**Background**

Utilities want to switch and protect 12 kV overhead lines out on the pole, far from any substation. They need an outdoor three-phase vacuum circuit breaker that a lineman can work from the ground and a pole-top controller can work remotely.

**Goals**

- 12 kV, 630 A, 50 Hz; breaks 20 kA, makes onto 50 kA peak. IEC 62271-100, but with 42 kV for one minute; 75 kV impulse.
- 10,000 operations.
- Opens and closes by hook stick without any supply, with at most 250 N. An opening command always wins over a closing one.
- Ready to close again within 10 s of a closing, on the controller's supply.
- Clears a heavy short circuit between phases even if the controller is dead.
- Contact position and readiness can be read from the ground.
- About 800 a year. A middle-priced product: cost matters, but less than years without a visit.

**Constraints**

- At most 1,050 mm across the bracket, 1,000 mm along it and 800 mm high, all projections included; at most 170 kg.
- Pole bracket: eight M12 bolts in two rows 432 mm apart, at 480 and 600 mm lengthwise.
- Incoming lugs arrive from above, outgoing ones from the side. Phases 200 mm apart; lugs for M20; 500 N line pull in any direction. Earth lug for M12.
- Controller: 220 V DC, fused at 6 A, through a 16-pole round connector. It needs 600/5 A current signals from each phase.
- -40 to +40 °C, rain and dew. Creepage outdoors at least 300 mm. Operating gear protected to IP44.
- No insulating oil and no greenhouse gas.
- The maker is a medium-sized switchgear firm with sheet-metal, welding, machining, resin-casting, assembly and high-voltage test shops. It buys castings, forgings, stampings, extrusions, mouldings, ceramics, springs, heat treatment and plating from the usual suppliers.

The designer's answer:

**What the ratings ask for**

I start with the contacts. At 50 kA peak they repel each other with about 10⁻⁷ × I² × ln(R/a). For a contact 25 mm in radius touching on a spot of 1 mm, that is 250 × 3.2 = 800 N. I want well over twice that, so each contact spring gives 2,070 N at touch. It yields another 5.4 mm at 188 N/mm, to 3,080 N closed. With a 10 mm gap, each pole's drive moves 15.4 mm.

An impulse of 75 kV needs 120 mm of air, or a barrier. Heat is modest: at 80 µΩ a pole, 3 × 630² × 80 µΩ = 95 W.

**One dry tank, with the interrupters in its roof**

Three separate poles in the open would need weatherproof drives and transformers three times over. One sealed tank of dry air keeps rods, braids and shaft clean together. It measures 480 × 660 × 385 mm and stands on the bracket's bolt rows.

The obvious way to hang an interrupter is below an ordinary bushing. Its live top would then have to sit 120 mm under the earthed roof. I cast the interrupter into the bushing's foot instead, where its top stands 65 mm above the roof. That saves 185 mm of depth. The breaker is 715 mm high; the other layout would come to about 850 mm, against 800 allowed, even with its bushing cut down to 120 mm of air above the 26 mm clamp ring.

The epoxy is gelled under pressure round terminal and interrupter. A soft polyurethane jacket keeps its shrinkage off the ceramic. The side bushings are cast round the current transformers in the same way.

The braids are 56 mm wide, so the outer ones pass the end walls at 98 mm. Glass-polyester barriers, 3 mm thick, cover those sides and part the phases.

The contact springs push up on the roof with 3.1 kN a pole. Doublers of 6 mm lead this into ribs, and stays and end walls carry it down to the bearers that hold the shaft. Roof and front are one folded stainless sheet, because magnetic steel round each phase would heat up. Floor and end walls are mild steel. These sheets are 4 mm thick, cut by laser and welded; at the rear, a 6 mm frame takes a bolted hatch.

**Closing without leaning on the supply**

Closing takes 42 J for the contact springs and about 23 J for the opening spring. In some 30 ms that is 2 kW before losses, on a supply fused for 1.3 kW. A magnetic actuator would need a capacitor bank, and would be dead without a supply. I choose a closing spring of 85 J, charged by motor or by hand. The 20 J left over must cover friction and speed.

The spring pushes on a crank with a 25 mm throw, which comes to rest 8° past dead centre against a prop. Its torque peaks near 49 N m. The gear motor turns at 20 rpm; through 17:72 teeth the 188° take 6.6 s. By hand, a pawl and ratchet do it in about ten strokes. At the low end of the stroke the pawl carries 1,000 N at 36 mm from the lever's axis, against 300 mm of level reach. That is 120 N, and the return spring adds about 10 N.

The closing spring reaches 860 MPa and the contact springs about 900 MPa, so both are of shot-peened chrome-silicon wire.

**Holding 425 N m with a light latch**

Closed, three contact springs on 40 mm cranks and the opening spring twist the main shaft with 425 N m. The shaft is 42CrMo4, 30 mm thick. The smallest section in the torque's path is the 24 mm hexagon under the main crank: 425,000 / (0.188 × 24³) = 164 MPa.

A latch straight on the 91 mm main crank would carry 4.7 kN. On a half-round shaft of 8 mm radius, friction of 0.15 makes that 5.6 N m, or 190 N at a trip coil's 30 mm arm. The coil starts with about 50 N. So the cam pushes a roller that is held by links hanging on the latch, and the latch's tip sees only 320 N. Friction falls to 0.4 N m. When the latch lets go, the roller leaves the cam wherever the cam stands, so opening always wins. An interlock bar blocks a second closing release.

The trip shaft is turned by the ring, by a trip coil, or by direct releases fed from the two outer transformers. Every fault between phases includes an outer phase.

Opening ends on an oil dashpot: 28 J over 12 mm is 2.3 kN on average, or 29 bar on its 32 mm piston. The blow also loads the hubs on the main shaft, so each pole crank, the opening lever and the dashpot's lever have two 8 mm spring pins.

**Making 800 a year**

At this volume, flat and folded pieces come from laser and brake without tools of their own. Shafts and spacers are turned. Cam, latch, pawls and rollers are case-hardened against wear. The clamp rings of the bushings are gravity die castings in aluminium, 2,400 of each kind a year, with only seat and stud holes machined.

Welding would pull separate bearings out of line. The four bearing housings are therefore welded in with undersized bores and bored together, and the mechanism's mounting bosses are faced in the same set-up.

I buy motor, one-way clutch, rolling bearings, PTFE-lined bushes, switches, relay, terminals, connector, braids and seals. The interrupters are drawn as our own work, but brazing them needs a vacuum furnace, which the maker lacks; a supplier must be found.

Assembly starts with the welded and bored tank. Bearings, dashpot and opening spring go in through the rear hatch. The main shaft is threaded through its cranks and pinned. Poles drop in from above and side bushings from the front, and their braids are clamped through the hatch. The mechanism is built, wired and tried on the bench, then slid onto the shaft and held by four screws in wide holes, so that it centres itself. Gap and wipe are set, the cover goes on, and the tank is dried and closed.

**Verdicts and weak spots**

- Size: met, 940 × 900 × 715 mm over caps, lever and hooks, against 1,050 × 1,000 × 800.
- Mass: met. The class estimate is 135 kg; adding up the pieces gives nearer 153 kg, against 170. The first one must be weighed.
- Bracket, lugs, phase spacing, earth and connector: met, with eight holes at 432 × 480 and 600 mm, M20 at 200 mm pitch, M12 and 16 poles.
- Hand force: met by calculation. Charging needs about 130 N of the 250 allowed at its worst angle, before friction, and the two rings under 80 N.
- Ready again: met, 6.6 s of 10 at the motor's rated speed; low voltage and frost are still to be timed.
- Supply: to be tested. Trip and closing coils are never live together: each draws 3.4 A, or 3.8 A at 110% voltage, and the running motor adds 0.5 A. The motor's starting current is still to be measured.
- Opening wins; no supply needed: met by the linkage.
- Dead controller: to be tested. The direct releases are laid out to trip from about 3.5 kA. A fault from the middle phase to earth has no such backup.
- Creepage: met, about 345 mm on both kinds of bushing.
- Line pull: met. 500 N on a lug 120 mm above the foot of the top bushing's neck gives 8 MPa in 42 mm of epoxy; the side bushing's 50 mm get 6. Filled resin breaks at about 100.
- 630 A: temperature rise to be tested. The terminals carry 2.0 A/mm² in the rod and about 2.6 in the thread.
- Breaking, making, 42 kV and 75 kV: to be tested.
- 10,000 operations: to be tested. The springs' estimated fatigue margin is under 1.2, though at ten times that life.
- Current signals, climate, IP44 and reading from the ground: to be tested. The slot in which the lever swings, between box and tank, stays open, so the box relies on foam seals behind it. Common NBR stiffens at about -30 °C, so the seals of shaft and dashpot need a low-temperature grade.
- No insulating oil, no greenhouse gas: met. The dashpot holds 14 ml of hydraulic oil.
- Cost: not costed.
- Years without a visit: not shown. The tank's leak rate has to be set against what the desiccant takes up.

I accept some weaknesses. The shaft twists 1.5° between mechanism and far pole, which with the roof's lift cuts the wipe there to about 4 mm. The bushing clamps' ears stand free, so their nuts get just 5 N m. The edges of the large sheets are broken by hand. Two I don't accept. The latch spring resets with only 1.6 times the torque it needs; I wanted twice, so this stays open until the spring is made stronger. And taking the mechanism off means undoing six transformer leads, and a lead undone while the breaker is closed and under load can kill. So a yellow plate, 125 × 54 mm, is riveted to the cover's front below the position pointer. It warns to open the breaker, and to isolate and earth the line on both sides, before the cover is taken off. It doesn't yet say to pull the plug, release the closing spring, which may hold 85 J, and then open the breaker again, since that release closes it; this must be added.

design.py (build123d, millimetres) builds the pieces and their assembly, and ends with product, the parts list, where each made piece names the folder of its shop programs. Its other words: bodies: what moves as one, the first standing still; joins: how the copies of a body hold; joints: a tree, each at 0 in the pose drawn; stops: copies that meet at the end of a range; loops: pins that close a linkage; couples: gears, screws, belts and cables; followers: pushed along until they touch; springs: their two ends; order: each copy with the way it comes from, and how far; show: about six seconds of the product at work; stands: false if it is held, hung or bolted down; mounted: what a wall, door or bench holds; in_place: wound, tied or threaded where it sits; yearly: how many are made in a year; spec: the ratings, loads, sizes and flows of such a product; drives: what moves each axis; tools: tool points with their payload; harnesses: wires and cables with their ends, holds and runs, cut to length; fills: oil, gas, sand, potting or vacuum in a vessel, not drawn. Part 1 of 8:

FILE: design.py
"""Outdoor pole-mounted vacuum circuit breaker, 12 kV, 630 A, 20 kA, standing closed with its spring charged."""

from math import acos, atan2, cos, degrees, dist, radians, sin, tan

from build123d import *


def polar(radius, angle, centre=(0, 0)):
    return centre[0] + radius * cos(radians(angle)), centre[1] + radius * sin(radians(angle))


def heading(a, b):
    return degrees(atan2(b[1] - a[1], b[0] - a[0]))


def knee(a, from_a, b, from_b, side):
    """The point at these distances from a and b: left of the line a to b for side 1, right for -1."""
    span = dist(a, b)
    return polar(from_a, heading(a, b) + side * degrees(acos((from_a**2 + span**2 - from_b**2) / (2 * from_a * span))), a)


def on(origin, angle, point):
    """Where a point of a piece lies, with the piece at this origin and angle."""
    return polar(point[1], angle + 90, polar(point[0], angle, origin))


def corners(width, height, centre=(0, 0)):
    return [(centre[0] + i * width / 2, centre[1] + j * height / 2) for i in (-1, 1) for j in (-1, 1)]


def symmetric(half):
    """An outline from its right half."""
    return [*half, *[(-u, *rest) for u, *rest in half[::-1]]]


def reflected(half):
    """An outline from its upper half."""
    return [*half, *[(u, -v, *rest) for u, v, *rest in half[::-1]]]


# Fits
PLAY = 0.05  # running fit, off the shaft
SLIP = 0.2  # loose fit of a spacer or spigot
LOCATE = 0.02  # close fit of a locating spigot, off the spigot
PRESS = 0.02  # press fit of a ring (N7), off the bore
SEAT_FIT, CLUTCH_FIT = 0.01, 0.025  # bearing seat k5 and clutch seat n6, over the shaft's size
GAP = 0.5  # between neighbours on one pin
END_FLOAT = 0.3  # of a release shaft, at each end
EDGE = 0.3  # chamfer on a shoulder
EDGE_BREAK = 0.3  # on the cut outline of the large sheet pieces that a hand meets
LEAD_IN = 0.8  # chamfer on the seat of a bush or lip seal
PITCH = {3: 0.5, 4: 0.7, 5: 0.8, 6: 1, 8: 1.25, 10: 1.5, 12: 1.75, 16: 2, 20: 2.5, 36: 1.5}  # M36 is a fine thread
CLEARANCE = {3: 3.4, 4: 4.5, 5: 5.5, 6: 6.6, 8: 9, 10: 11, 12: 13}
CLINCH_HOLES = {3: 4.2, 4: 5.4, 5: 6.4}  # for self-clinching nuts
RELIEFS = {8: (6, 2), 12: (9.4, 3), 16: (13, 4)}  # thread undercuts, DIN 76: diameter and width

# Tank
TANK_W, TANK_L, TANK_H, WALL = 480, 660, 385, 4
FOOT_L, FOOT_H, FOOT_W, FOOT_HOLE, FOOT_HOLE_OUT = 640, 75, 36, 13.5, 19
FRONT_FOOT_X, REAR_FOOT_X = -209, 185  # the rear foot's run behind its gusset
FOOT_HOLES_Y = (-300, -240, 240, 300)
GUSSET, GUSSET_TOE, GUSSET_Y = 62, 2, 290
EARTH_AT, EARTH_PAD, EARTH_BOLT, EARTH_HOLE = (19, -19), (30, 32), 12, 26  # bare boss for the earth bolt, on the far gusset
FRONT_X, INNER_X, END_Y, ROOF_Z, FLOOR_Z = -TANK_W / 2, WALL - TANK_W / 2, TANK_L / 2, FOOT_H + TANK_H, FOOT_H + WALL
DRIP_EDGE = 4
HOOK_X, HOOK_W, HOOK_DROP, HOOK_R, HOOK_FLARE = 192, 24, 32, 18, 15
HOOK_LEG = (HOOK_DROP - HOOK_R + (HOOK_R - WALL) * sin(radians(HOOK_FLARE))) / cos(radians(HOOK_FLARE))
HATCH_X, HATCH_FRAME_T, HATCH_GASKET_T, HATCH_T = 216, 6, 3, 4  # recessed rear hatch
HATCH_Z = FOOT_H + TANK_H / 2
HATCH_OPENING, HATCH_SIZE, HATCH_PITCH, HATCH_CORNER, WINDOW_CORNER = (592, 318), (644, 369), (124, 115), 10, 12
HATCH_HOLE = 11  # clears the weld collar, 10 x 3.5, of a stud ISO 13918 M8
HATCH_STUDS = [((i - 2.5) * HATCH_PITCH[0], (j - 1.5) * HATCH_PITCH[1]) for i in range(6) for j in range(4) if i in (0, 5) or j in (0, 3)]
GASKET_STOP, GASKET_HOLE = (12, 16, 2.4), 17  # the stops lie round the weld collars, and limit the gasket's squeeze to 20%
HATCH_BACK = HATCH_FRAME_T + GASKET_STOP[2]
HATCH_FACE = HATCH_BACK + HATCH_T
HATCH_RIB, HATCH_RIB_END, HATCH_RIBS_Y = (310, 25), 8, (-140, 140)
RELIEF_AT, RELIEF_BORE, RELIEF_D, RELIEF_RING_T = (0, 40), 80, 140, 6  # bursting disc in the hatch, away from the operator
RELIEF_STUDS, RELIEF_RIM_T, RELIEF_DOME, RELIEF_FOIL = [polar(55, 60 * k) for k in range(6)], 2, 8, 0.5
VALVE_AT, VALVE_HOLE = (-230, -110), 8  # for the leak test and the filling with dry air
ROOF_STUDS = corners(66, 620, (-169, 0))
FRONT_BOLTS, FRONT_BOLT_HOLE = [(side * 308, 416) for side in (-1, 1)], 11
NAMEPLATE, NAMEPLATE_HOLES, NAMEPLATE_Z, NAMEPLATE_SCREW, LABEL_T = (114, 66), (106, 58), 141, 3, 1
HOLDER_L, HOLDER_W, HOLDER_H, HOLDER_T = 120, 68, 8, 1.5
BOSS_D, BOSS_H = 22, 12
BLIND_BOSS_D, BLIND_BOSS_H, BLIND_BOSS_HOLE = 20, 22, 15  # behind the front bolts, so that their holes do not open the tank

# Bushings; heights along each axis are counted from the tank's outer face
PHASE_PITCH = 200
PHASES = (PHASE_PITCH, 0, -PHASE_PITCH)
POLE_X, SIDE_Z = -63, 309
PORT_D, SEAT_D, SEAT_T, CLAMP_STUD_HOLE = 116, 143, 3, 8.4
DOUBLER_W, DOUBLER_T, DOUBLER_CORNER = 152, 6, 8  # inside the tank, round each port
FLANGE_D, FLANGE_TOP = 142, 19
SEAL_BORE, SEAL_CORD, SEAL_GROOVE_W, SEAL_GROOVE_DEPTH = 122, 5, 6.6, 3.9
CLAMP_SIDE, CLAMP_LIFT, CLAMP_T, CLAMP_STUD_PITCH, CLAMP_RING_D, CLAMP_RING_TOP = 152, 9, 8, 120, 151, 26
DRUM_TOP, DRUM_BORE, DRUM_MOUTH, DRUM_LIP = 83, 135, 108, 6
SHED_D, SHED_EDGE = 96, 3
TOP_BASE_D, TOP_BASE_H, TOP_NECK_D, TOP_END, TOP_SHEDS = 123, 94, 42, 199, [148 + 22 * k for k in range(3)]
SIDE_BODY_D, SIDE_NECK_D, SIDE_END, SIDE_SHEDS = 106, 50, 214, [134 + 18.5 * k for k in range(5)]
SKIRT_D, SKIRT_END, CAVITY_D, CAVITY_TOP = 113, -117, 92, 71  # cup round the interrupter; it keeps 120 mm of air between stem clamp and roof
SIDE_TAIL, LEAD_HOLE_R = -109, 50  # inner end of the side bushing
TAIL_D, TAIL_SHEDS, TAIL_FLARE = 56, (-80, -53), (-49, -26, -14)
TAIL_DISH_D, TAIL_DISH = PORT_D - 4, 7  # the dished last shed keeps 120 mm of air between the braid and the wall with its leads
TERMINAL_D, TERMINAL_L = 20, 45  # line terminal: stud M20
BRAID_STUD_L, BRAID_SEAT, KNURL_L = 31, SIDE_TAIL - TERMINAL_D / 2, 15  # the side terminal's inner end
JOINT_FLATS, JOINT_FLATS_H, JOINT_STUD, JOINT_STUD_L, JOINT_HOLE = 32, 8, 12, 40, 24  # between top terminal and interrupter
JOINT_Z = CAVITY_TOP + JOINT_FLATS_H
TERMINAL_FOOT_D, TERMINAL_NECK_D, TERMINAL_NECK = 36, 26, (JOINT_Z + JOINT_FLATS_H, JOINT_Z + 34)
CLAMP_SEAT_D, CLAMP_HOLE, CLAMP_CORNER, CAST_STOCK, CAST_ROUND = FLANGE_D + 1, 9.5, 14, 1.5, 1.5
CAP_D, CAP_TOP_D, CAP_H, CAP_WALL, CAP_NIB, CAP_EYE = 57, 35, 50, 2, (19, 6), (12, 26)
CT_BORE, CT_D, CT_W, CT_BUILD, CT_TURNS, CT_AMPS = 75, 125, 55, 2.5, 120, 5  # 600/5 A, 10 VA 10P10: the 20 x 50 core saturates at 43 V
CT_Z, CT_COVER, CT_PAD_T, LEAD_HOLE = 11, 4, 10, 7  # it is cast into the side bushing
CT_DRUM_D, CT_DRUM_TOP = CT_D + 2 * CT_COVER, CT_Z + CT_W + CT_COVER

# Mechanism box; points are (x, z), angles count anticlockwise as seen from the front
BOX_X0, BOX_X1, BOX_Z0, BOX_Z1, COVER_BACK, COVER_FRONT, COVER_T = -266, 94, 95, 347, -345, -520, 1.2
BOX_X, BOX_W = (BOX_X0 + BOX_X1) / 2, BOX_X1 - BOX_X0
EAVES, EAVES_LIP = 8, 7
ROOF_SEAL, ROOF_SEAL_GAP, CORNER_SEAL = (BOX_W - 2 * COVER_T, 10, 3), 2, (8.5, 12, 4)
BOSS_GASKET, NIPPLE_GASKET = (44, 58, 1.5), (22, 30, 1.5)  # foam, squeezed by a third behind the tray
TRAY_Y, TRAY_T, TRAY_FLANGE, TRAY_RELIEF = -END_Y - BOSS_H, 2, 18, 5
TAB_X, TAB_W, TAB_H, TAB_GAP = [-74 + 123 * k for k in (-1, 0, 1)], 16, 13, 8
COVER_SCREW, COVER_SCREW_Y, COVER_SCREW_Z = 5, -352, [214 + 108 * k for k in (-1, 0, 1)]
STATE_PLATE, STATE_PLATE_AT, STATE_PLATE_HOLES = (125, 85), (-139, 233), (115, 75)
RATING_PLATE, RATING_PLATE_AT, RATING_PLATE_HOLES = (80, 54), (24, 152), (72, 46)
WARNING_PLATE, WARNING_PLATE_AT, WARNING_PLATE_HOLES = (125, 54), (-139, 152), (115, 46)
STATE_AXIS, STATE_ANGLE, CHARGE_AXIS, CHARGE_ANGLE = (-140, 292), 292, (-8, 298), 164
POINTER_L, POINTER_T, POINTER_Y, POINTER_HUB, POINTER_NECK, POINTER_HEAD = 67, 1.5, -523, 18, 5, 11
POINTER_SEAL, POINTER_WASHER = (8, 20, COVER_FRONT - POINTER_Y), (4.3, 12, 1)
POINTER_PORT = 12  # under the seal
RIVET_D, RIVET_HOLE, COVER_BEND = 2.5, 2.6, 1.5
SOCKET_AT, SOCKET_BORE, SOCKET_HOLES, SOCKET_SCREW, SOCKET_BACK = (-232, -460), 24, (26, 26), 3, 12  # (x, y) in the tray's floor
SOLDER_CUP = (2.2, 2.8, 5)  # for wire to 2.5 mm2
SOCKET_PINS = [polar(radius, 360 * k / count) for radius, count in ((8.5, 11), (4, 5)) for k in range(count)]
RING_D, RING_WIRE = 52, 3.5
LEVER_AXIS, LEVER_W, LEVER_T, LEVER_Y, LEVER_BORE, LEVER_SWING = (38, 312), 20, 6, -333, 14, 40
LEVER_CRANK, LEVER_REACH, LEVER_TIP, LEVER_TIP_BEND = (95, 150, 14), 362, 30, -25  # cranked behind the cover
LEVER_TAIL, LEVER_REST_ARM, LEVER_STOP_ARM = 46, 38, 42
LEVER_EYE_D, LEVER_EYE_AT = 8, LEVER_TIP - 9
LINK_RING, LINK_WIRE = (32, 74), 5

# Vacuum interrupter, heights from the roof
CONTACT_D, CONTACT_T, CONTACT_Z, CONTACT_GAP, CONTACT_DISH = 50, 8, -5, 10, (16, 1)
ARC_SLOTS, ARC_SLOT_W, ARC_SLOT_END = 4, 3, (1, 14)
STEM_D, STEM_SPIGOT, STEM_END, STEM_KEY = 24, (16, 3), -142, (4, 2)
ROD_STUD, ROD_STUD_L, STEM_HOLE = 12, 18, 25  # M12 for the insulating rod
ENVELOPE_D, ENVELOPE_BORE, ENVELOPE_L, SHIELD_RING_T = 84, 72, 62, 3
END_CAP_D, END_CAP_H, END_CAP_T, END_CAP_HOLE = 80, 16, 1.5, 32
SHIELD_D, SHIELD_T = 66, 0.8
BOTTLE_TOP = CAVITY_TOP - 6
BOTTLE_MID = BOTTLE_TOP - END_CAP_H - ENVELOPE_L - SHIELD_RING_T / 2
BOTTLE_FOOT = 2 * BOTTLE_MID - BOTTLE_TOP
BELLOWS = (33, 42, 55)
STEM_COLLAR = BOTTLE_FOOT + END_CAP_T + BELLOWS[2] + SHIELD_T
KEYWAY_END, GUIDE_FLANGE, GUIDE_L, GUIDE_RELIEF = BOTTLE_FOOT + 40, (52, 3.5), 22, 0.8
CAP_SOCKET_R, CAP_SOCKET_H = (SHIELD_D + SLIP) / 2 + END_CAP_T, 7.5  # the cap's socket centres the end shield, and the end shield's hole the bellows
CAP_FLARE_H = CAP_SOCKET_H + END_CAP_D / 2 - CAP_SOCKET_R
END_CAP = dict(path=[(END_CAP_HOLE / 2, 0), (CAP_SOCKET_R, 0), (CAP_SOCKET_R, CAP_SOCKET_H), (END_CAP_D / 2, CAP_FLARE_H), (END_CAP_D / 2, END_CAP_H)],
               thickness=END_CAP_T, radius=3)
END_SHIELD = dict(path=[((BELLOWS[1] + SLIP) / 2, 0), (SHIELD_D / 2, 0), (SHIELD_D / 2, 22)], thickness=SHIELD_T, radius=END_CAP["radius"] - SHIELD_T)
BELLOWS_SHIELD = dict(path=[(STEM_D / 2, 0), (24, 0), (24, 22)], thickness=SHIELD_T, radius=2)
VAPOUR_SHIELD_TOP, BEAD_H, BEAD_W, BEAD_CREST, BEAD_OVER = CONTACT_Z + 36, 2, 10, 4, 5.8  # the bead's middle lies this far over the shield ring
BEAD_AT = VAPOUR_SHIELD_TOP - BOTTLE_MID - SHIELD_RING_T / 2 - BEAD_OVER
BEAD = [(SHIELD_D / 2 + out, BEAD_AT + z) for z, out in symmetric([(-BEAD_W / 2, 0), (-BEAD_CREST / 2, BEAD_H)])]
VAPOUR_SHIELD = dict(path=[(CONTACT_D / 2 + 1, 0), (SHIELD_D / 2, 0), *BEAD, (SHIELD_D / 2, 76)], thickness=SHIELD_T, radius=4)
STEM_PAD, STEM_CAP, STEM_CLAMP_W, STEM_CLAMP_H, PINCH_GAP = 25, 22, 56, 22, 1  # pad and cap reach this far from the stem's axis
STEM_CLAMP_Z, STEM_CLAMP_BOLTS, CLAMP_BOLT = -130, 40, 8
BRAID_W, BRAID_T, BRAID_SAG, BRAID_BEND, BRAID_ROUND, BRAID_LUG = 56, 5, 35, 10, 2.2, 20

# Main shaft and pole drives
POLE_CRANK_R, POLE_CRANK_W, POLE_CRANK_FORK, POLE_EYE_R, HUB_R, MAIN_SWING = 40.3, 40, 24, 15, 22, 22
MAIN_AXIS, MAIN_D, MAIN_START, MAIN_JOURNAL, HUB_PIN, STATE_CRANK_PIN = (POLE_X - 40, 130), 30, 305, 20, 8, 4
HUB_PIN_L, HUB_PIN_PITCH = 45, 15  # two pins in each hub share the blow of opening, and bear on its whole wall
LEVER_BOSS_D, LEVER_BOSS_ROUND = 42, 0.5  # a boss carries each lever's second pin
HUB_PIN_WAY = 60  # the pins are driven from the hatch, and come out clear of the floor
HUB_PIN_SINK, SEAL_LEAD = 10, 3  # countersinks keep burrs off the bushes; a cone leads the seal's lip onto the shaft
TRUNNION, TRUNNION_D, TRUNNION_FLATS = polar(POLE_CRANK_R, MAIN_SWING / 2, MAIN_AXIS), 20, 16
WIPE = 2 * (TRUNNION[1] - MAIN_AXIS[1]) - CONTACT_GAP  # 5.4; under load, twist of the shaft and lift of the roof leave 4 at the far pole
SPOOL_Z, SPOOL_D, SPOOL_H, SPRING_WASHER_T, TRUNNION_HOLE = TRUNNION[1] + TRUNNION_FLATS / 2, 41, 21, 4, 13
SPOOL_NECK_D, SPOOL_SPIGOT, SPOOL_RECESS, SNAP_WIRE, KEEPER_SLACK = 22, (29, 8), (13.5, 10), 1, 2  # a keeper is free by its slack in service
SPRING_STEM_D, SPRING_STEM_L, SPRING_STEM_THREAD, SPRING_STEM_HEAD_D, SPRING_STEM_HEAD, WIPE_NUT_H = 12, 119, 29, 24, (20, 30), 18
STEM_NUT_Z = TRUNNION[1] - TRUNNION_FLATS / 2 - WIPE
CONTACT_SPRING = dict(wire=7.5, outer=45, active_coils=3.25, free_length=67, fitted_length=56 - WIPE)  # 188 N/mm, 2070 N at touch; shot-peened
ROD_Z, ROD_TOP = SPOOL_Z + SPOOL_H + CONTACT_SPRING["fitted_length"], ROOF_Z + STEM_END
SNAP_RING_Z = SPOOL_Z + SPOOL_RECESS[1] - WIPE - KEEPER_SLACK - SNAP_WIRE / 2
BELL_D, BELL_BORE, BELL_RIM, BELL_SHOULDER, BELL_RIB_D, BELL_RIBS = 64, 52, -54, 16, 78, [-48 + 20 * k for k in range(3)]
BELL_BRIM_D, BELL_BRIM = PORT_D - 4, 12
ROD_NECK_D, ROD_NECK_Z, ANCHOR_D, ANCHOR_L, ANCHOR_WAIST_D, ANCHOR_WAIST = 36, 37, 20, 36, 13, (-26, -20)
ANCHOR_FLATS, ANCHOR_BARE = 17, 8
FRAMES_Y, BEARER_T, RIB_H, SNIPE, BARRIER_T = (300, 100, -100, -300), 6, 25, 8, 3
BEARER_FRONT_Z, BEARER_REAR_Z, BEARER_CREST_Z, BEARER_CREST_X, BEARER_ROUND = 164, 100, 200, (58, -10), 10  # the crest carries the spring lug
STAY_X, STAY_W, STAY_Z = 90, 30, (145, ROOF_Z - WALL - 5)
BARRIER_X, BARRIER_Z, BARRIER_CORNER = (-220, 56), (136, ROOF_Z - WALL - DOUBLER_T - 1), 6
BARRIER_LOW, BARRIER_HIGH, BARRIER_BOLT, BARRIER_HOLE = [(-200, 152), (36, 182)], [(-200, 440), (36, 440)], 6, 7.5
HOUSING_D, HOUSING_L, HOUSING_SPIGOT, HOUSING_BORE, SHAFT_HOLE = 50, 20, 44, MAIN_D + 4, MAIN_D + 5
SHAFT_LEVER_R, SHAFT_LEVER_T, OPENING_ANGLE, OPENING_Y, OPENING_ROD_T, LUG_T = 48, 15, -28, -128, 8, 8
OPENING_PIN, OPENING_WAY, OPENING_SHOULDER, OPENING_SEAT_T = polar(SHAFT_LEVER_R, OPENING_ANGLE, MAIN_AXIS), 30, 19, 3
OPENING_ROD_L, OPENING_ROD_W, OPENING_HEAD_W, OPENING_EYE_R, OPENING_GRIP, LUG_W, LUG_REACH = 175, 27, 41, 11, 10, 46, 24
OPENING_SCREW, OPENING_WASHER = 10, (13, 19, 1.5)  # shoulder screw M10 x 10, DIN 923, and a shim ring on its shoulder
OPENING_SPRING = dict(wire=6, outer=42, active_coils=13, free_length=180, fitted_length=112)  # 22 N/mm; open, 1110 N: 53 N m against the 28 that would close
OPENING_ENDS = [OPENING_SHOULDER + OPENING_SEAT_T + k * OPENING_SPRING["fitted_length"] for k in (0, 1)]
OPENING_LUG = polar(OPENING_ENDS[1] + OPENING_SEAT_T, OPENING_WAY, OPENING_PIN)
KEEPER_PIN = (6, 30)
KEEPER_AT = dist(polar(SHAFT_LEVER_R, OPENING_ANGLE - MAIN_SWING, MAIN_AXIS), OPENING_LUG) + KEEPER_SLACK + KEEPER_PIN[0] / 2
DESICCANT, DESICCANT_AT = (70, 60), (150, 0)  # (x, y) on the floor
NIPPLE_AT, NIPPLE_L, GROMMET_HOLE, GLAND_THREAD, SEAL_BOSS_D, SEAL_BOSS_L, SHAFT_SEAL = (-220, 122), 18, 12, (16, 1.5), 58, 11, (42, 7)
GLAND_HOLE, CONDUIT_D, CONDUIT_L = 13, 16, 36  # the nipple's tube reaches through the last bearer, to where a hand can feed it
LEAD_CLIP, LEAD_CLIPS_Y, LEAD_CLIP_Z = dict(bore=12, thickness=1.2, tab=15, width=12, screw=6), (140, 60, -60, -145), 204  # on the front wall
LAST_LEAD_CLIP = (-255, 160)  # (y, z); it stands upright, and aims the leads at the nipple

# Oil dashpot: over the second half of the contact gap it takes up 28 J at up to 50 bar, and slows the contacts from 2 to 0.3 m/s, for a
# mean opening speed of 1.1 m/s. Heights are counted from the tank's floor
DAMPER_ARM, DAMPER_Y, DAMPER_STROKE, DAMPER_TOE_R = 90, 130, 12, 10
DAMPER_D, DAMPER_FOOT_D, DAMPER_FOOT_W, DAMPER_FOOT_T, DAMPER_HOLE, DAMPER_STUDS = 44, 84, 46, 5, HATCH_HOLE, [(side * 33, 0) for side in (-1, 1)]
DAMPER_BORE, DAMPER_THREAD, DAMPER_RUN_OUT = (32.2, 33.5), 36, 3  # the bore at its floor and under the thread
PISTON_D, PISTON_RIM, PISTON_T, PISTON_COLLAR_D, PISTON_COLLAR, PISTON_ROD_D, PISTON_PROUD = 32, 1, 7, 22, 19, 16, 3
PISTON_POCKET_D, PISTON_POCKET, PISTON_ROUND, ORIFICE = 16, 14, 0.8, 2
PISTON_Z = DAMPER_FOOT_T + DAMPER_STROKE
DAMPER_CAP_AF, DAMPER_CAP_HEAD, DAMPER_CAP_L, DAMPER_CAP_NECK = 41, 6, 11, 34
OIL_SEAL_CORD, OIL_GROOVE_W, OIL_GROOVE_DEPTH = 2.5, 3.4, 2
DAMPER_H = PISTON_Z + PISTON_COLLAR + DAMPER_CAP_L
PISTON_L = DAMPER_H + DAMPER_CAP_HEAD + PISTON_PROUD - DAMPER_FOOT_T
DAMPER_SPRING = dict(wire=1.4, outer=14.4, active_coils=6, free_length=34, fitted_length=PISTON_POCKET + DAMPER_STROKE)  # 3 N/mm

# Mechanism; depths are counted forward from the rear plate's face
PLATE_T, PLATE_GAP, PLATE_SIZE, PLATE_AT = 8, 82, (294, 244), (-59.5, 221.5)
PLATE_Y, FRONT_D = TRAY_Y - TRAY_T - PLATE_T, PLATE_GAP + PLATE_T
REAR_WINDOW, FRONT_WINDOW = ((-125, 208), (50, 84)), ((-105, 205), (96, 64))  # centre and size
ARM_T, STRIP_T, PAWL_T, END_PLAY, SHIM_T = 8, 2.5, 7.6, 0.1, 1
BEARING_BORE, BEARING_RACE, BEARING_D, BEARING_W = 20, 27, 42, 12  # sealed ball bearing 6004, clearance C3
FRONT_RACE, FRONT_BEARING_D, FRONT_BEARING_W, BEARING_LIP = 30, 47, 14, 1  # roller bearing NUP 204: spring and cam load it with 7 kN
FRONT_BEARING_AT = FRONT_D - BEARING_LIP - FRONT_BEARING_W
REAR_BEARING_AT, CUP_FLOOR, CUP_WALL, CUP_FLANGE, CUP_SHOULDER = -10, 2, 3, 1.5, 2
CUP_EASE = 0.02  # over the bearing's size; pressed into its plate, a cup closes by 0.015 and leaves the standing ring a push fit
CLUTCH_BORE, CLUTCH_RACE, CLUTCH_D, CLUTCH_W, KEY_L, KEY_PLAY = 30, 45, 62, 16, 12, 0.3
SHAFT_KEY, WHEEL_KEY, MOTOR_KEY = (8, 5, 11.9), (6, 4, 29), (4, 4, 3.5)  # parallel keys, DIN 6885: width, height, radius of the seat
BUSHES = {8: 10, 10: 12, 12: 14, 16: 18, 20: 23}  # wrapped bushes, ISO 3547: bore and seat
PIVOT_D, PIVOT_SCREW, PIVOT_GRIP, LINK_SCREW, LINK_GRIP, LINK_EYE, ARM_PIN = 8, 6, 8, 5, 3, 7.2, 3  # shoulder screws M6 x 8 and M5 x 3, DIN 923
REAR_JOURNAL, RELEASE_D, POINTER_D, CHARGING_D, CHARGING_PIN, SWIVEL_JOURNALS = 10, 12, 8, 16, 6, (16, 20)
POST_AF, PILLAR_STUD, PILLAR_THREAD, PILLAR_BOLT, PILLAR_HOLE, POST_STUD, POST_HOLE_DEPTH = 17, 10, 11.5, 8, 21, 8, 14
PILLAR_STUD_L, PILLAR_SPIGOT, PILLAR_SPIGOT_L, POST_STUD_L = PLATE_T + TRAY_T + BOSS_H - 1, BUSHES[REAR_JOURNAL], 6, 17
MOUNTS = [(-160, 113), (28, 113), (-93, 329), (73, 196)]  # a key reaches the first three through the front plate, the last from the side
MOUNT_SCREW, MOUNT_HOLE, MOUNT_WASHER = 10, 13, (10.5, 25, 4)  # the wide holes let the mechanism centre itself on the main shaft
GEAR_D, CHEEK_D, MOTOR_PLATE_D, PROP_D, RATCHET_D, CAM_D, DISC_D, SPRING_D = 5, 21, 22, 23.5, 32, 54, 91, 138
ARM_D, OUTER_ARM_D, REAR_ARM_D, RING_ARM_D = FRONT_D + GAP, 100, 10, 42
STRIP_D, PAWL_D, CLUTCH_AT = ARM_D + ARM_T + END_PLAY, RATCHET_D + 2 * END_PLAY, REAR_BEARING_AT + BEARING_W + SHIM_T
LEVER_REST = (LEVER_AXIS[0] - LEVER_REST_ARM, LEVER_AXIS[1] - (LEVER_W + BOSS_D) / 2)
LEVER_STOP = on(LEVER_AXIS, -LEVER_SWING, (LEVER_STOP_ARM, -(LEVER_W + BOSS_D) / 2))
PILLARS = [(-192, 326), (-192, 113), (55, 113), (76, 251)]
TOOLING_HOLES = corners(268, 148, (PLATE_AT[0], 213))  # the plates are screwed down by these while their seats are machined

# Cam shaft, closing spring and charging
CAM_AXIS, CAM_HEX, CAM_T, CAM_R, CAM_THROW, CAM_CREST, CAM_EDGE = (-8, 235), 22, 12, 58, 10, 354, 199
CAM_KNEE, CAM_KNEE_R = 254, 23  # where the steep rise runs into the slow one: the contacts meet at 0.55 m/s
CAM_COLLAR_D, CAM_HEX_BLANK, COLLAR_D, CRANK_HUB_R, CHARGING_PIN_WAY, DISC_WASHER = 36, 25, 22, 15, 160, (9, 26, 5)
DISC_R, DISC_T, DISC_HEX, DISC_BOLT, DISC_BOLT_HOLE, CRANK_PIN_D, THROW, SPRING_WAY, OVER_CENTRE = 50, 20, 17, 8, 20, 16, 25, 202, 8
DISC_SEAT, DISC_RECESS, SUNK_HEAD = DISC_D + DISC_T - DISC_WASHER[2], DISC_WASHER[1] + 1, 2.24  # a head to ISO 10642, as a share of its thread
PULLER_SCREW, PULLER_HOLES = 6, [polar(22, SPRING_WAY - OVER_CENTRE + side * 90) for side in (-1, 1)]
CRANK_PIN, SWIVEL = polar(THROW, SPRING_WAY - OVER_CENTRE, CAM_AXIS), polar(186, SPRING_WAY, CAM_AXIS)
EYE_L, EYE_R, EYE_T, SPRING_SEAT_T, SPRING_SPIGOT, SWIVEL_D, SWIVEL_FLAT = 26, 15, 20, 4, (34, 10), 28, 11
SPRING_ROD, SPRING_ROD_D, SPRING_ROD_THREADS, ROD_GUIDE = (12, 243), 12, (16, 17), 12.2
CLOSING_SPRING = dict(wire=7.5, outer=50, active_coils=11, free_length=186,
                      fitted_length=dist(CRANK_PIN, SWIVEL) - EYE_L - 2 * SPRING_SEAT_T - SWIVEL_FLAT)  # 38 N/mm, 2660 N, 85 J; shot-peened
MODULE, PRESSURE_ANGLE, PINION_TEETH, WHEEL_TEETH, GEAR_W, BACKLASH, WHEEL_HOLES = 2, 20, 17, 72, 14, 0.1, (6, 20, 51)
PINION_W, PINION_AT, MOTOR_SHAFT_D, MOTOR_SHOULDER_D, WHEEL_PHASE = GEAR_W + 1, GEAR_D - GAP, 12, 15, 180 / WHEEL_TEETH
PINION_SCREW, PINION_SCREW_HOLE, PINION_WASHER = 4, 10, (4.3, 20, 1.25)  # the motor's shaft has a tapped centre, DIN 332 D
MOTOR_BODY_D, MOTOR_SPIGOT, MOTOR_SCREW_HOLE, MOTOR_SCREW_HEAD, MOTOR_PLATE_R, MOTOR_POST_SCREW = 52, 22, 5.5, 11.2, 30, 6
MOTOR_AXIS, MOTOR_PLATE_T = polar(MODULE * (PINION_TEETH + WHEEL_TEETH) / 2, 270, CAM_AXIS), 6
MOTOR_SHAFT_END = PINION_AT + GAP - MOTOR_PLATE_D - MOTOR_PLATE_T  # from the motor's flange; it ends short of the pinion, for the screw to clamp
MOTOR_SCREWS, MOTOR_POSTS = [polar(21, 90 * k) for k in range(4)], [polar(37, angle) for angle in (195, 270, 345)]
RATCHET_TEETH, RATCHET_ROOT, RATCHET_R, RATCHET_T, RATCHET_GAP, TOOTH_ROUND = 36, 50, 54, 7.7, 3, 0.5
PAWL_L, CHARGING_ARM_T, PAWL_PIVOT = 85, 12, polar(36, 25, LEVER_AXIS)
PAWL_HUB_R, PAWL_NOSE_L, PAWL_BELLY, PAWL_BACK, PAWL_WEB, PAWL_RAKE, HOLD_WEB, HOLD_RAKE = 9, 14, 2.8, 11.5, 7, 55, 5, 79
PAWL_TIP = knee(CAM_AXIS, RATCHET_ROOT, PAWL_PIVOT, PAWL_L, -1)
RATCHET_PHASE = heading(CAM_AXIS, PAWL_TIP)
HOLD_LEAD, HOLD_LIFT = 180 / RATCHET_TEETH, 1.7  # the pawls are half a tooth out of step, so that each drops in before it takes the load
HOLD_L, HOLD_WAY, HOLD_TIP = 62, 94, polar(RATCHET_ROOT + HOLD_LIFT, RATCHET_PHASE + 180 + HOLD_LEAD, CAM_AXIS)
HOLD_PIVOT = polar(-HOLD_L, HOLD_WAY, HOLD_TIP)

# Trip-free linkage
MAIN_CRANK_R, MAIN_CRANK_ANGLE, MAIN_CRANK_T, MAIN_HUB_R, MAIN_HEX, MAIN_HEX_BLANK = 91, 107, 20, 25, 24, 28
MAIN_CRANK_D = CAM_D + (CAM_T - MAIN_CRANK_T) / 2
ROLLER_R, LINK_PIN_D, GUIDE_LINK, GUIDE_LINK_W, GUIDE_LINK_T = 12, 10, 122, 20, 3
DRIVE_LINK, DRIVE_LINK_W, DRIVE_LINK_T = 53.4, 22, 5  # closed, it stands 10 degrees off the cam's thrust, which leaves 320 N on the latch's tip
LATCH_AXIS, LATCH_ARM, LATCH_TAIL, LATCH_TAIL_W, LATCH_SWING, LATCH_OVER = (-73, 312), 45, 87, 14, 41, 1
LATCH_HUB_R, LATCH_NOSE, LATCH_SHOE, LATCH_RIM, LATCH_RAMP = 15, 4, 10, 16, 2.5  # the rim, 16 degrees long, falls away by the ramp
TRIP_AXIS, TRIP_D, TRIP_SWING, TRIP_RING_ARM, TRIP_COIL_ARM = (-152, 274), 16, 18, 18, 30  # the latch overlaps by 1.5 and is free after 11 degrees
HALF_ROUND_W, HALF_ROUND_CORNER, HALF_ROUND_ANGLE, LATCH_AXLE_D = CAM_T + 4, 1, heading(LATCH_AXIS, TRIP_AXIS) + TRIP_SWING, 12
WRIST, WRIST_OPEN = [polar(MAIN_CRANK_R, MAIN_CRANK_ANGLE - turn, MAIN_AXIS) for turn in (0, MAIN_SWING)]
ROLLER = knee(CAM_AXIS, CAM_R + ROLLER_R, WRIST, DRIVE_LINK, 1)
HANGER = knee(LATCH_AXIS, LATCH_ARM, ROLLER, GUIDE_LINK, 1)
ROLLER_RESET = knee(WRIST_OPEN, DRIVE_LINK, HANGER, GUIDE_LINK, -1)
LATCH_ANGLE = heading(LATCH_AXIS, knee(LATCH_AXIS, LATCH_TAIL, TRIP_AXIS, TRIP_D / 2, 1))
BUFFER_BORE, BUFFER_D, BUFFER_L = 10.5, 25, 20  # elastomer spring, ISO 10069: the tripped latch flies into it with 4 J
LATCH_STOP_D, LATCH_STOP_L, LATCH_STOP_ARM, LATCH_STOP_HOLE = 20, 15, 52, 14
LATCH_STOPS = [on(LATCH_AXIS, LATCH_ANGLE + turn, (LATCH_STOP_ARM, LATCH_NOSE + side))
               for side, turn in ((LATCH_TAIL_W + BUFFER_D / 2, LATCH_OVER), (-BUFFER_D / 2, -LATCH_SWING))]
WRIST_GRIP, HANGER_GRIP = MAIN_CRANK_T + 2 * (GAP + DRIVE_LINK_T + END_PLAY), CAM_T + 2 * (GAP + GUIDE_LINK_T + END_PLAY)

# Releases, interlock and indicators
CLOSE_AXIS, CLOSE_SWING, RELEASE_ARM, RELEASE_W, RELEASE_PEG, STOP_ROLLER_ORBIT, STOP_ROLLER_R = (50, 160), 13, 30, 12, 17, 38, 10
STOP_ROLLER_ANGLE = heading(CAM_AXIS, CLOSE_AXIS) + degrees(acos(STOP_ROLLER_ORBIT / dist(CAM_AXIS, CLOSE_AXIS)))
STOP_ROLLER = polar(STOP_ROLLER_ORBIT, STOP_ROLLER_ANGLE, CAM_AXIS)
PROP_ANGLE = heading(CLOSE_AXIS, STOP_ROLLER)
STOP_PIN_D, STOP_PIN_END, CHEEK_T, CHEEK_HUB_R, CHEEK_EYE_R = 10, 8, 3, 17, 8  # the roller meets the prop with 0.4 J, a blow of about 3 kN
TRIP_HUBS = [(REAR_ARM_D, 90), (ARM_D, 0), (OUTER_ARM_D, 90)]  # depth, and way of the cross pin
CLOSE_HUBS = [(PROP_D, PROP_ANGLE + 90), (RING_ARM_D, 90), (ARM_D, 0), (OUTER_ARM_D, 90)]
RELEASE_HUB_R, RELEASE_STOP_D, PROP_ROOT_W, PROP_TIP_W = 11, 6, 16, 10
RELEASE_STOPS = [polar(side * (RELEASE_W + RELEASE_STOP_D) / 2, -turn, polar(RELEASE_PEG, 270 - turn, axis))
                 for axis, swing in ((TRIP_AXIS, TRIP_SWING), (CLOSE_AXIS, CLOSE_SWING)) for side, turn in ((1, 0), (-1, swing))]
TRIP_ROD, TRIP_ROD_D, TRIP_ROD_L = polar(TRIP_RING_ARM, 0, TRIP_AXIS), OUTER_ARM_D + ARM_T + END_PLAY, 186
CLOSE_ROD, CLOSE_ROD_D, CLOSE_ROD_L = polar(RELEASE_ARM, 0, CLOSE_AXIS), RING_ARM_D + ARM_T + END_PLAY, 86
ROD_W, ROD_EYE, ROD_PLAY = 18, 11, 0.8  # the slots in the tray's floor keep a 1 mm wire out
STATE_CRANK, LOCK_CRANK, STATE_ARM, POINTER_LEAD = (50, 34), (22, 280), 25, 114
STATE_PIN_WAY, STRIP_W, LOCK_SLOT, LOCK_CRANKING = STATE_CRANK[1] + 120, 14, 9.2, 26
STATE_PINS = polar(*STATE_CRANK, MAIN_AXIS), polar(STATE_ARM, STATE_ANGLE + POINTER_LEAD, STATE_AXIS)
LOCK_PINS = polar(*LOCK_CRANK, MAIN_AXIS), polar(RELEASE_ARM, 270, CLOSE_AXIS)
FEELER_L, FEELER_NOSE, FEELER_ANGLE, FEELER_SWING = 32, 5, CHARGE_ANGLE + POINTER_LEAD, 54
FEELER_W, FEELER_TAIL, FEELER_TAIL_W, STRIKER, STRIKER_L, STRIKER_ARM = 7, 34, 9, 4, 20, 30
FEELER_STOP = (CHARGE_AXIS[0] + (FEELER_TAIL_W + RELEASE_STOP_D) / 2, CHARGE_AXIS[1] + 12)
DISC_THROW, DISC_STEP, DISC_FOOT = 16, 50, 30  # the feeler drops and stops the motor half way between dead centre and the prop
POINTER_FLATS, POINTER_SCREW, POINTER_HOLE, POINTER_SEAT = 6, 4, 11, PLATE_Y - POINTER_Y
AUX_D, AUX_W, AUX_L, AUX_ROTOR_D, AUX_EARS = 118, 36, 44, 12, [polar(30, 90), polar(30, 155)]
AUX_DECK_T, AUX_DECKS = 9, (8, 18, 28, 38)
AUX_TERMINALS = dict(zip(("42", "41", "34", "33", "14", "13", "24", "23"), [(side * 7, z) for z in AUX_DECKS for side in (-1, 1)]))
LIMIT_SIZE, LIMIT_SCREWS, LIMIT_BUTTON = (22, 48, 22), [(5, 18), (-5, -18)], (8.5, 5)  # the button's place along the case, and its height
LIMIT_AT = (CHARGE_AXIS[0] + 22.5, CHARGE_AXIS[1] + STRIKER_ARM - LIMIT_BUTTON[0])
LIMIT_TRAVEL, LIMIT_PRESSED = 2, 11.8  # it switches after 1.2, at 5 N; the striker screw is set to hold the button's face this far from the middle
RESISTOR, RESISTOR_AT, RESISTOR_LUGS, RESISTOR_SCREWS = (28, 14, 14), (-72, 288), 49, [(9.15, 9.9), (-9.15, -9.9)]  # aluminium-housed, 25 W

# Release solenoids; lengths along the stroke are counted from the yoke's middle
YOKE_L, YOKE_W, YOKE_H, YOKE_T, YOKE_SPAN, YOKE_OFFSET = 40, 28, 34, 3, 65, 2  # the offset takes one screw past the plunger
COIL_STROKE, COIL_REACH, COIL_HEIGHT, COIL_SCREW, COIL_SCREWS = 10, 28, 14.5, 4, [(side * 27.5, YOKE_OFFSET - side * 9) for side in (1, -1)]
LINER_D, LINER_WALL, LINER_SEAT, LINER_L = 15, 0.5, 15.3, 35
BOBBIN_D, BOBBIN_L, BOBBIN_WALL, BOBBIN_DRAFT, WINDING_D = 27, 33.6, 1, 0.1, 26.5
CORE_D, CORE_CONE, CORE_CONE_L, PLUNGER_L = 13.7, 12.5, 5.2, 26  # the faces of plunger and pole piece are cones of 60 degrees
POLE_SPIGOT, POLE_END, POLE_POCKET, POLE_POCKET_END = 10, 23, 6.5, 15.5

PUSH_PIN_D, PUSH_PIN_THREAD, PUSH_PIN_HOLE, PUSH_PIN_GUIDE, PUSH_PIN_GROOVE = 4, 7, 10, 4.2, 3.2
PLUNGER_TIP = CORE_CONE_L - COIL_STROKE
PLUNGER_SPRING = dict(wire=0.5, outer=6, active_coils=10, free_length=25, fitted_length=POLE_POCKET_END - PLUNGER_TIP)  # 0.38 N/mm
SHUNT_WINDING = dict(turns=2100, wire=0.224)  # 220 V DC, 64 ohm, until the auxiliary switch opens; trips from 70% and closes from 85% of the voltage
OVERCURRENT_WINDING = dict(turns=105, wire=1)  # carries the transformer's 5 A; backs the controller up on a short circuit of about 3.5 kA or more
TRIP_COIL_RUN, CLOSING_COIL_RUN, CLOSING_COIL_ARM = 2.5, 6.7, 21  # the plungers run free before they strike
COIL_BACK, CLOSING_COIL_BACK = [COIL_REACH + RELEASE_W / 2 + run for run in (TRIP_COIL_RUN, CLOSING_COIL_RUN)]
COILS = {  # centre, depth of the seat, way of the stroke
    "trip coil": ((TRIP_AXIS[0] - TRIP_COIL_ARM, TRIP_AXIS[1] - COIL_BACK), FRONT_D, 90),
    "closing coil": ((CLOSE_AXIS[0] + CLOSING_COIL_ARM, CLOSE_AXIS[1] + CLOSING_COIL_BACK), FRONT_D, 270),
    "release A": ((TRIP_AXIS[0] - TRIP_COIL_ARM, TRIP_AXIS[1] - COIL_BACK), 0, 90),
    "release C": ((TRIP_AXIS[0] + TRIP_COIL_ARM, TRIP_AXIS[1] + COIL_BACK), 0, 270)}

# Terminal panel at the left of the mechanism, and the ways of the wires
PANEL_X, PANEL_Z, PANEL_H, PANEL_DEPTH, PANEL_FLANGE = -211, 240, 206, 94, 20
PANEL_SCREW, PANEL_FIXINGS = 4, [(PANEL_X - 13, PANEL_Z + side * 96) for side in (-1, 1)]
RAIL_L, RAIL_H, RAIL_D, RAIL_Z, RAIL_SCREWS = 180, 7.5, 42, 230, (-80, 80)
STRIP = [  # from way 0 at the bottom: the net, and the one wire in its front and in its rear clamp; neighbours of one net are bridged
    ("PE", None, "earth lug.1"),  # the two earth terminals are joined by the rail
    ("PE", None, "socket.16"),
    ("IN", "transformer A.S2", "socket.4"),
    ("IN", "transformer B.S2", None),
    ("IN", "transformer C.S2", None),
    ("IN", "protector.N", None),
    ("CTA", "transformer A.S1", "release A.1"),
    ("IA", "protector.A", "release A.2"),
    ("IA", None, "socket.1"),
    ("IB", "transformer B.S1", "socket.2"),
    ("IB", "protector.B", None),
    ("CTC", "transformer C.S1", "release C.1"),
    ("IC", "protector.C", "release C.2"),
    ("IC", None, "socket.3"),
    ("HEAT+", "heater.1", "socket.5"),
    ("HEAT-", "heater.2", "socket.6"),
    ("CHARGE-", "motor.2", "socket.8"),
    ("CHARGE-", "resistor.2", None),
    ("MOTOR", "motor.1", "limit.11"),
    ("CHARGE+", "limit.12", "socket.7"),
    ("CLOSE-", "relay.A2", "socket.10"),
    ("CLOSE-", "closing coil.2", None),
    ("CLOSE3", "closing coil.1", "auxiliary.42"),
    ("TRIP-", "trip coil.2", "socket.12"),
    ("TRIP1", "trip coil.1", "auxiliary.14"),
    ("TRIP+", "auxiliary.13", "socket.11"),
    ("STATE1", "auxiliary.23", "socket.13"),
    ("STATE2", "auxiliary.24", "socket.14"),
    ("CLOSE+", "relay.11", "socket.9"),
    ("CLOSE+", "auxiliary.33", None),
    ("BLOCK", "relay.A1", "auxiliary.34"),
    ("BLOCK", "relay.14", None)]
TERMINAL_WAYS, TERMINAL_PITCH, TERMINAL_W, TERMINAL_H, EARTH_WAYS = len(STRIP), 5.2, 42, 36, 2
MOUTH_D, MOUTH_H, MOUTH_DEPTH, CLAMP_SCREWS = 4, 12, 8, 18
BRIDGE_PIN, BRIDGE_SHAFTS, BRIDGE_W, BRIDGE_H, DIODE_H = (3, 8), 6, 5, 3, 7  # a terminal has two shafts: for a bridge and for a diode plug
STAR_BRIDGE, DIODE_WAYS = (1, 5), (21, 23)  # first way and poles; the anodes' ways
PAIR_BRIDGES = [way for way in range(sum(STAR_BRIDGE), TERMINAL_WAYS - 1) if STRIP[way][0] == STRIP[way + 1][0]]
RELAY_W, PROTECTOR_W, RELAY_L, RELAY_SHOULDER, RELAY_NOSE, RELAY_H = 17.5, 35, 90, 44, 45, 60  # modular devices of one and two poles, DIN 43880
RELAY_MOUTH_H, RELAY_SCREWS, END_STOP_W, END_STOP_H = 28, 78, 5, 32
SHELF_D, SHELF_W, SHELF_H = 93, 52, 50  # the panel's front flange, on which relay and protector face the front
RELAY_RAIL_AT, RELAY_RAIL_L, RELAY_RAIL_SCREWS = (-231.5, 277), 63, (-10.5, 21.5)
RELAY_X, PROTECTOR_X, RELAY_Z = RELAY_RAIL_AT[0] + PROTECTOR_W / 2, RELAY_RAIL_AT[0] - RELAY_W / 2, RELAY_RAIL_AT[1]
RELAY_UPPER, RELAY_LOWER, PROTECTOR_LOWER = ("14", "A1", "12"), ("11", "A2", None), ("N", "A", "B", "C")  # their terminals, from the left
TIE_MOUNT, TIE_MOUNT_BASE, TIE_MOUNT_POCKET, TIE_SLOT, TIE_SLOT_H = (11, 14, 8), 2, 8.6, (5, 1.4), 6  # a saddle for ties to 4.8 wide
FRONT_SIDE, REAR_SIDE, LANE_OUT, CROSSING_Z = 1, -1, 37, 335  # the looms lie low on both sides of the strip, so that fingers reach every clamp
FIRST_TIE_Z, TIE_PITCH = 158, 40
LANE_TIES = {side: [FIRST_TIE_Z + TIE_PITCH * k for k in range(count)] for side, count in ((FRONT_SIDE, 5), (REAR_SIDE, 4))}
PANEL_GROMMET_AT, PANEL_GROMMET_HOLE = (8, 314), 10  # depth and height
RAIL_FIXINGS, SHELF_FIXINGS = [(RAIL_D, RAIL_Z + z) for z in RAIL_SCREWS], [polar(run, 180, RELAY_RAIL_AT) for run in RELAY_RAIL_SCREWS]
TIE_MOUNTS = [*[(RAIL_D + side * LANE_OUT, z) for side, heights in LANE_TIES.items() for z in heights], (RAIL_D, CROSSING_Z)]
BONDING_AT, RING_LUG_T, RING_LUG_L, LUG_BARREL, LOCK_WASHER = (-243, 108), 0.8, 12, (2.3, 4, 5), (4.3, 8, 0.5)
WIRE_CLIP, LOOM_CLIP, SOCKET_CLIP = [dict(bore=bore, thickness=1, tab=tab, width=10, screw=4) for bore, tab in ((5, 10), (8, 11), (11, 12))]
FLOOR_RUN_D, FLOOR_CLIPS_X, TOP_RUN_Z, TOP_CLIPS_X = 122, (24, -48, -160), 340, (-50, -108)
FLOOR_CLIPS = [(x, PLATE_Y - FLOOR_RUN_D - WIRE_CLIP["tab"]) for x in FLOOR_CLIPS_X]
TOP_CLIPS = [(x, TOP_RUN_Z - WIRE_CLIP["tab"]) for x in TOP_CLIPS_X]
REAR_CLIPS = {(-186, 295): 90, (-165, 297): 0}  # on the rear plate, each with its turn
LOOM_POST, COIL_POST, SOCKET_POST = (-175, 326), (36, 180), (-250, -412)  # standoffs that carry a clip; the last is (x, y) on the tray's floor
MOTOR_L, MOTOR_OUTLET, MOTOR_OUTLET_AT = 122, (8, 2), (0, -17)  # its leads leave the end cap, and pass the front plate with it
HEATER, HEATER_FINS, HEATER_AT, HEATER_SCREWS = (50, 22, 18), 5, (-95, -502), [(-30, -6), (30, 6)]  # (x, y) on the tray's floor
FLOOR_FIXINGS = [*FLOOR_CLIPS, SOCKET_POST, *[on(HEATER_AT, 0, spot) for spot in HEATER_SCREWS]]
FACE_FIXINGS = RAIL_FIXINGS + TIE_MOUNTS

# Return springs, from the moving peg to the anchor
RETURN_SPAN, PEG_D, PEG_NECK_D, PEG_NECK_W, PEG_NECK = 40, 4, 2.8, 2.6, 3
LEVER_SPAN, LATCH_SPAN, FEELER_SPAN, LEVER_PEG_D, LEVER_PEG_NECK_D = 70, 90, 43, 6, 3.6
RETURN_SPRING = dict(wire=0.8, outer=7, active_coils=25, free_length=33.5, fitted_length=RETURN_SPAN + PEG_NECK_D + 0.8)  # 0.7 N/mm
LEVER_SPRING = dict(wire=1.8, outer=14, active_coils=17, free_length=56, fitted_length=LEVER_SPAN + LEVER_PEG_NECK_D + 1.8)  # 3.5 N/mm
LATCH_SPRING = dict(wire=1.5, outer=10, active_coils=38, free_length=72.5, fitted_length=LATCH_SPAN + LEVER_PEG_NECK_D + 1.5)  # 2.2 N/mm, 0.9 N m latched
FEELER_SPRING = dict(wire=1, outer=8, active_coils=20, free_length=34, fitted_length=FEELER_SPAN + PEG_NECK_D + 1)  # 1.5 N/mm, 8 N at the striker
PAWL_PEG, HOLD_PEG, LATCH_PEG, FEELER_PEG = (25, 3), (0, 18), (26, 9), (0, 14)


def pulled(peg, way, depth, span=RETURN_SPAN):
    return peg, polar(span, way, peg), depth


PAWL_HOOK = on(PAWL_PIVOT, heading(PAWL_PIVOT, PAWL_TIP), PAWL_PEG)
RETURNS = {
    "trip": pulled(polar(TRIP_RING_ARM, 180, TRIP_AXIS), 279, 39),
    "close": pulled(polar(RELEASE_PEG, 0, CLOSE_AXIS), 105, 58),
    "holding pawl": pulled(on(HOLD_PIVOT, HOLD_WAY, HOLD_PEG), 102, 24),
    "drive pawl": (PAWL_HOOK, knee(LEVER_AXIS, 24, PAWL_HOOK, RETURN_SPAN, -1), 23.5)}
LEVER_RETURN = pulled(polar(22, 115, LEVER_AXIS), 181, 24, LEVER_SPAN)
LATCH_RETURN = pulled(on(LATCH_AXIS, LATCH_ANGLE, LATCH_PEG), 270, 34, LATCH_SPAN)
FEELER_RETURN = pulled(on(CHARGE_AXIS, 0, FEELER_PEG), 20, 118, FEELER_SPAN)


BASE = (Align.CENTER, Align.CENTER, Align.MIN)
HANGING = (Align.CENTER, Align.CENTER, Align.MAX)


def outline(points, plane=Plane.XY):
    """A closed sketch through (u, v) or (u, v, corner radius)."""
    flat = list(dict.fromkeys(p[:2] for p in points))
    if sum(a[0] * b[1] - a[1] * b[0] for a, b in zip(flat, flat[1:] + flat[:1])) < 0:
        flat.reverse()
    with BuildSketch() as sketch:
        Polygon(*flat, align=None)
        for radius in sorted({p[2] for p in points if len(p) > 2}):
            fillet([v for v in sketch.vertices() if any(p[2:] == (radius,) and dist(p[:2], (v.X, v.Y)) < 1e-4 for p in points)], radius)
    return plane * sketch.sketch


def half_section(points):
    """A sketch through (radius, z) or (radius, z, corner radius), to revolve about z."""
    return outline(points, Plane.XZ)


def stepped(steps, start=0, bore=0, lead=0.5, edge=0):
    """The half section of a shaft from (diameter, up to z), with a chamfer at each end; with edge, also on its open shoulders."""
    radii, (first, last), end = [d / 2 for d, z in steps], lead if isinstance(lead, tuple) else (lead, lead), steps[-1][1]
    points = [(bore / 2, start), (radii[0] - first, start), (radii[0], start + first)]
    for k, (d, z) in enumerate(steps[:-1]):
        before, after = radii[k:k + 2]
        if edge and before == max(radii[:k + 1]) < after - 2 * edge:
            points += [(before, z), (after - edge, z), (after, z + edge)]
        elif edge and after == max(radii[k + 1:]) < before - 2 * edge:
            points += [(before, z - edge), (before - edge, z), (after, z)]
        else:
            points += [(before, z), (after, z)]
    return half_section([*points, (radii[-1], end - last), (radii[-1] - last, end), (bore / 2, end)])


def folded(path, thickness, radius, plane=Plane.XY):
    """The section of a folded sheet: one face runs along the path, the metal lies to its left."""
    ways = [heading(a, b) for a, b in zip(path, path[1:])]
    near, far = [path[0]], [polar(thickness, ways[0] + 90, path[0])]
    for point, before, after in zip(path[1:], ways, ways[1:]):
        turn = (after - before + 180) % 360 - 180
        near.append((*point, radius + thickness * (turn > 0)))
        far.append((*polar(thickness / cos(radians(turn / 2)), before + turn / 2 + 90, point), radius + thickness * (turn < 0)))
    return outline([*near, path[-1], polar(thickness, ways[-1] + 90, path[-1]), *far[::-1]], plane)


def arm(a, radius_a, b, radius_b):
    """Adds two round ends and the web between them to the open sketch."""
    way, spread = heading(a, b), degrees(acos((radius_a - radius_b) / dist(a, b)))
    with BuildLine() as rim:
        ThreePointArc(*[polar(radius_b, way + k * spread, b) for k in (-1, 0, 1)])
        Line(polar(radius_b, way + spread, b), polar(radius_a, way + spread, a))
        ThreePointArc(*[polar(radius_a, way + turn, a) for turn in (spread, 180, -spread)])
        Line(polar(radius_a, way - spread, a), polar(radius_b, way - spread, b))
    make_face(rim.edges())


def blend(radius):
    """Rounds the inside corners of the open sketch's outline."""
    rim, hollows = face().outer_wire(), []
    for corner in rim.vertices():
        spot = Vector(corner)
        a, b = [way for edge in rim.edges() for end, way in ((edge @ 0, edge % 0), (edge @ 1, -(edge % 1))) if (end - spot).length < 1e-4]
        if (a + b).length > 0.05 and not face().is_inside(spot + (a + b) * 0.1):
            hollows.append(corner)
    fillet(hollows, radius)


def break_edges(thickness, size):
    """Chamfers the cut outline of the open sheet piece on both faces; size 0 leaves it as it comes off the laser."""
    if size:
        skins = [skin for skin in faces() if all(abs(rim.length - thickness) > 1e-3 for rim in skin.edges())]
        rims = [rim for skin in skins for rim in skin.outer_wire().edges()]
        chamfer([rim for rim in rims if rims.count(rim) == 1], size)
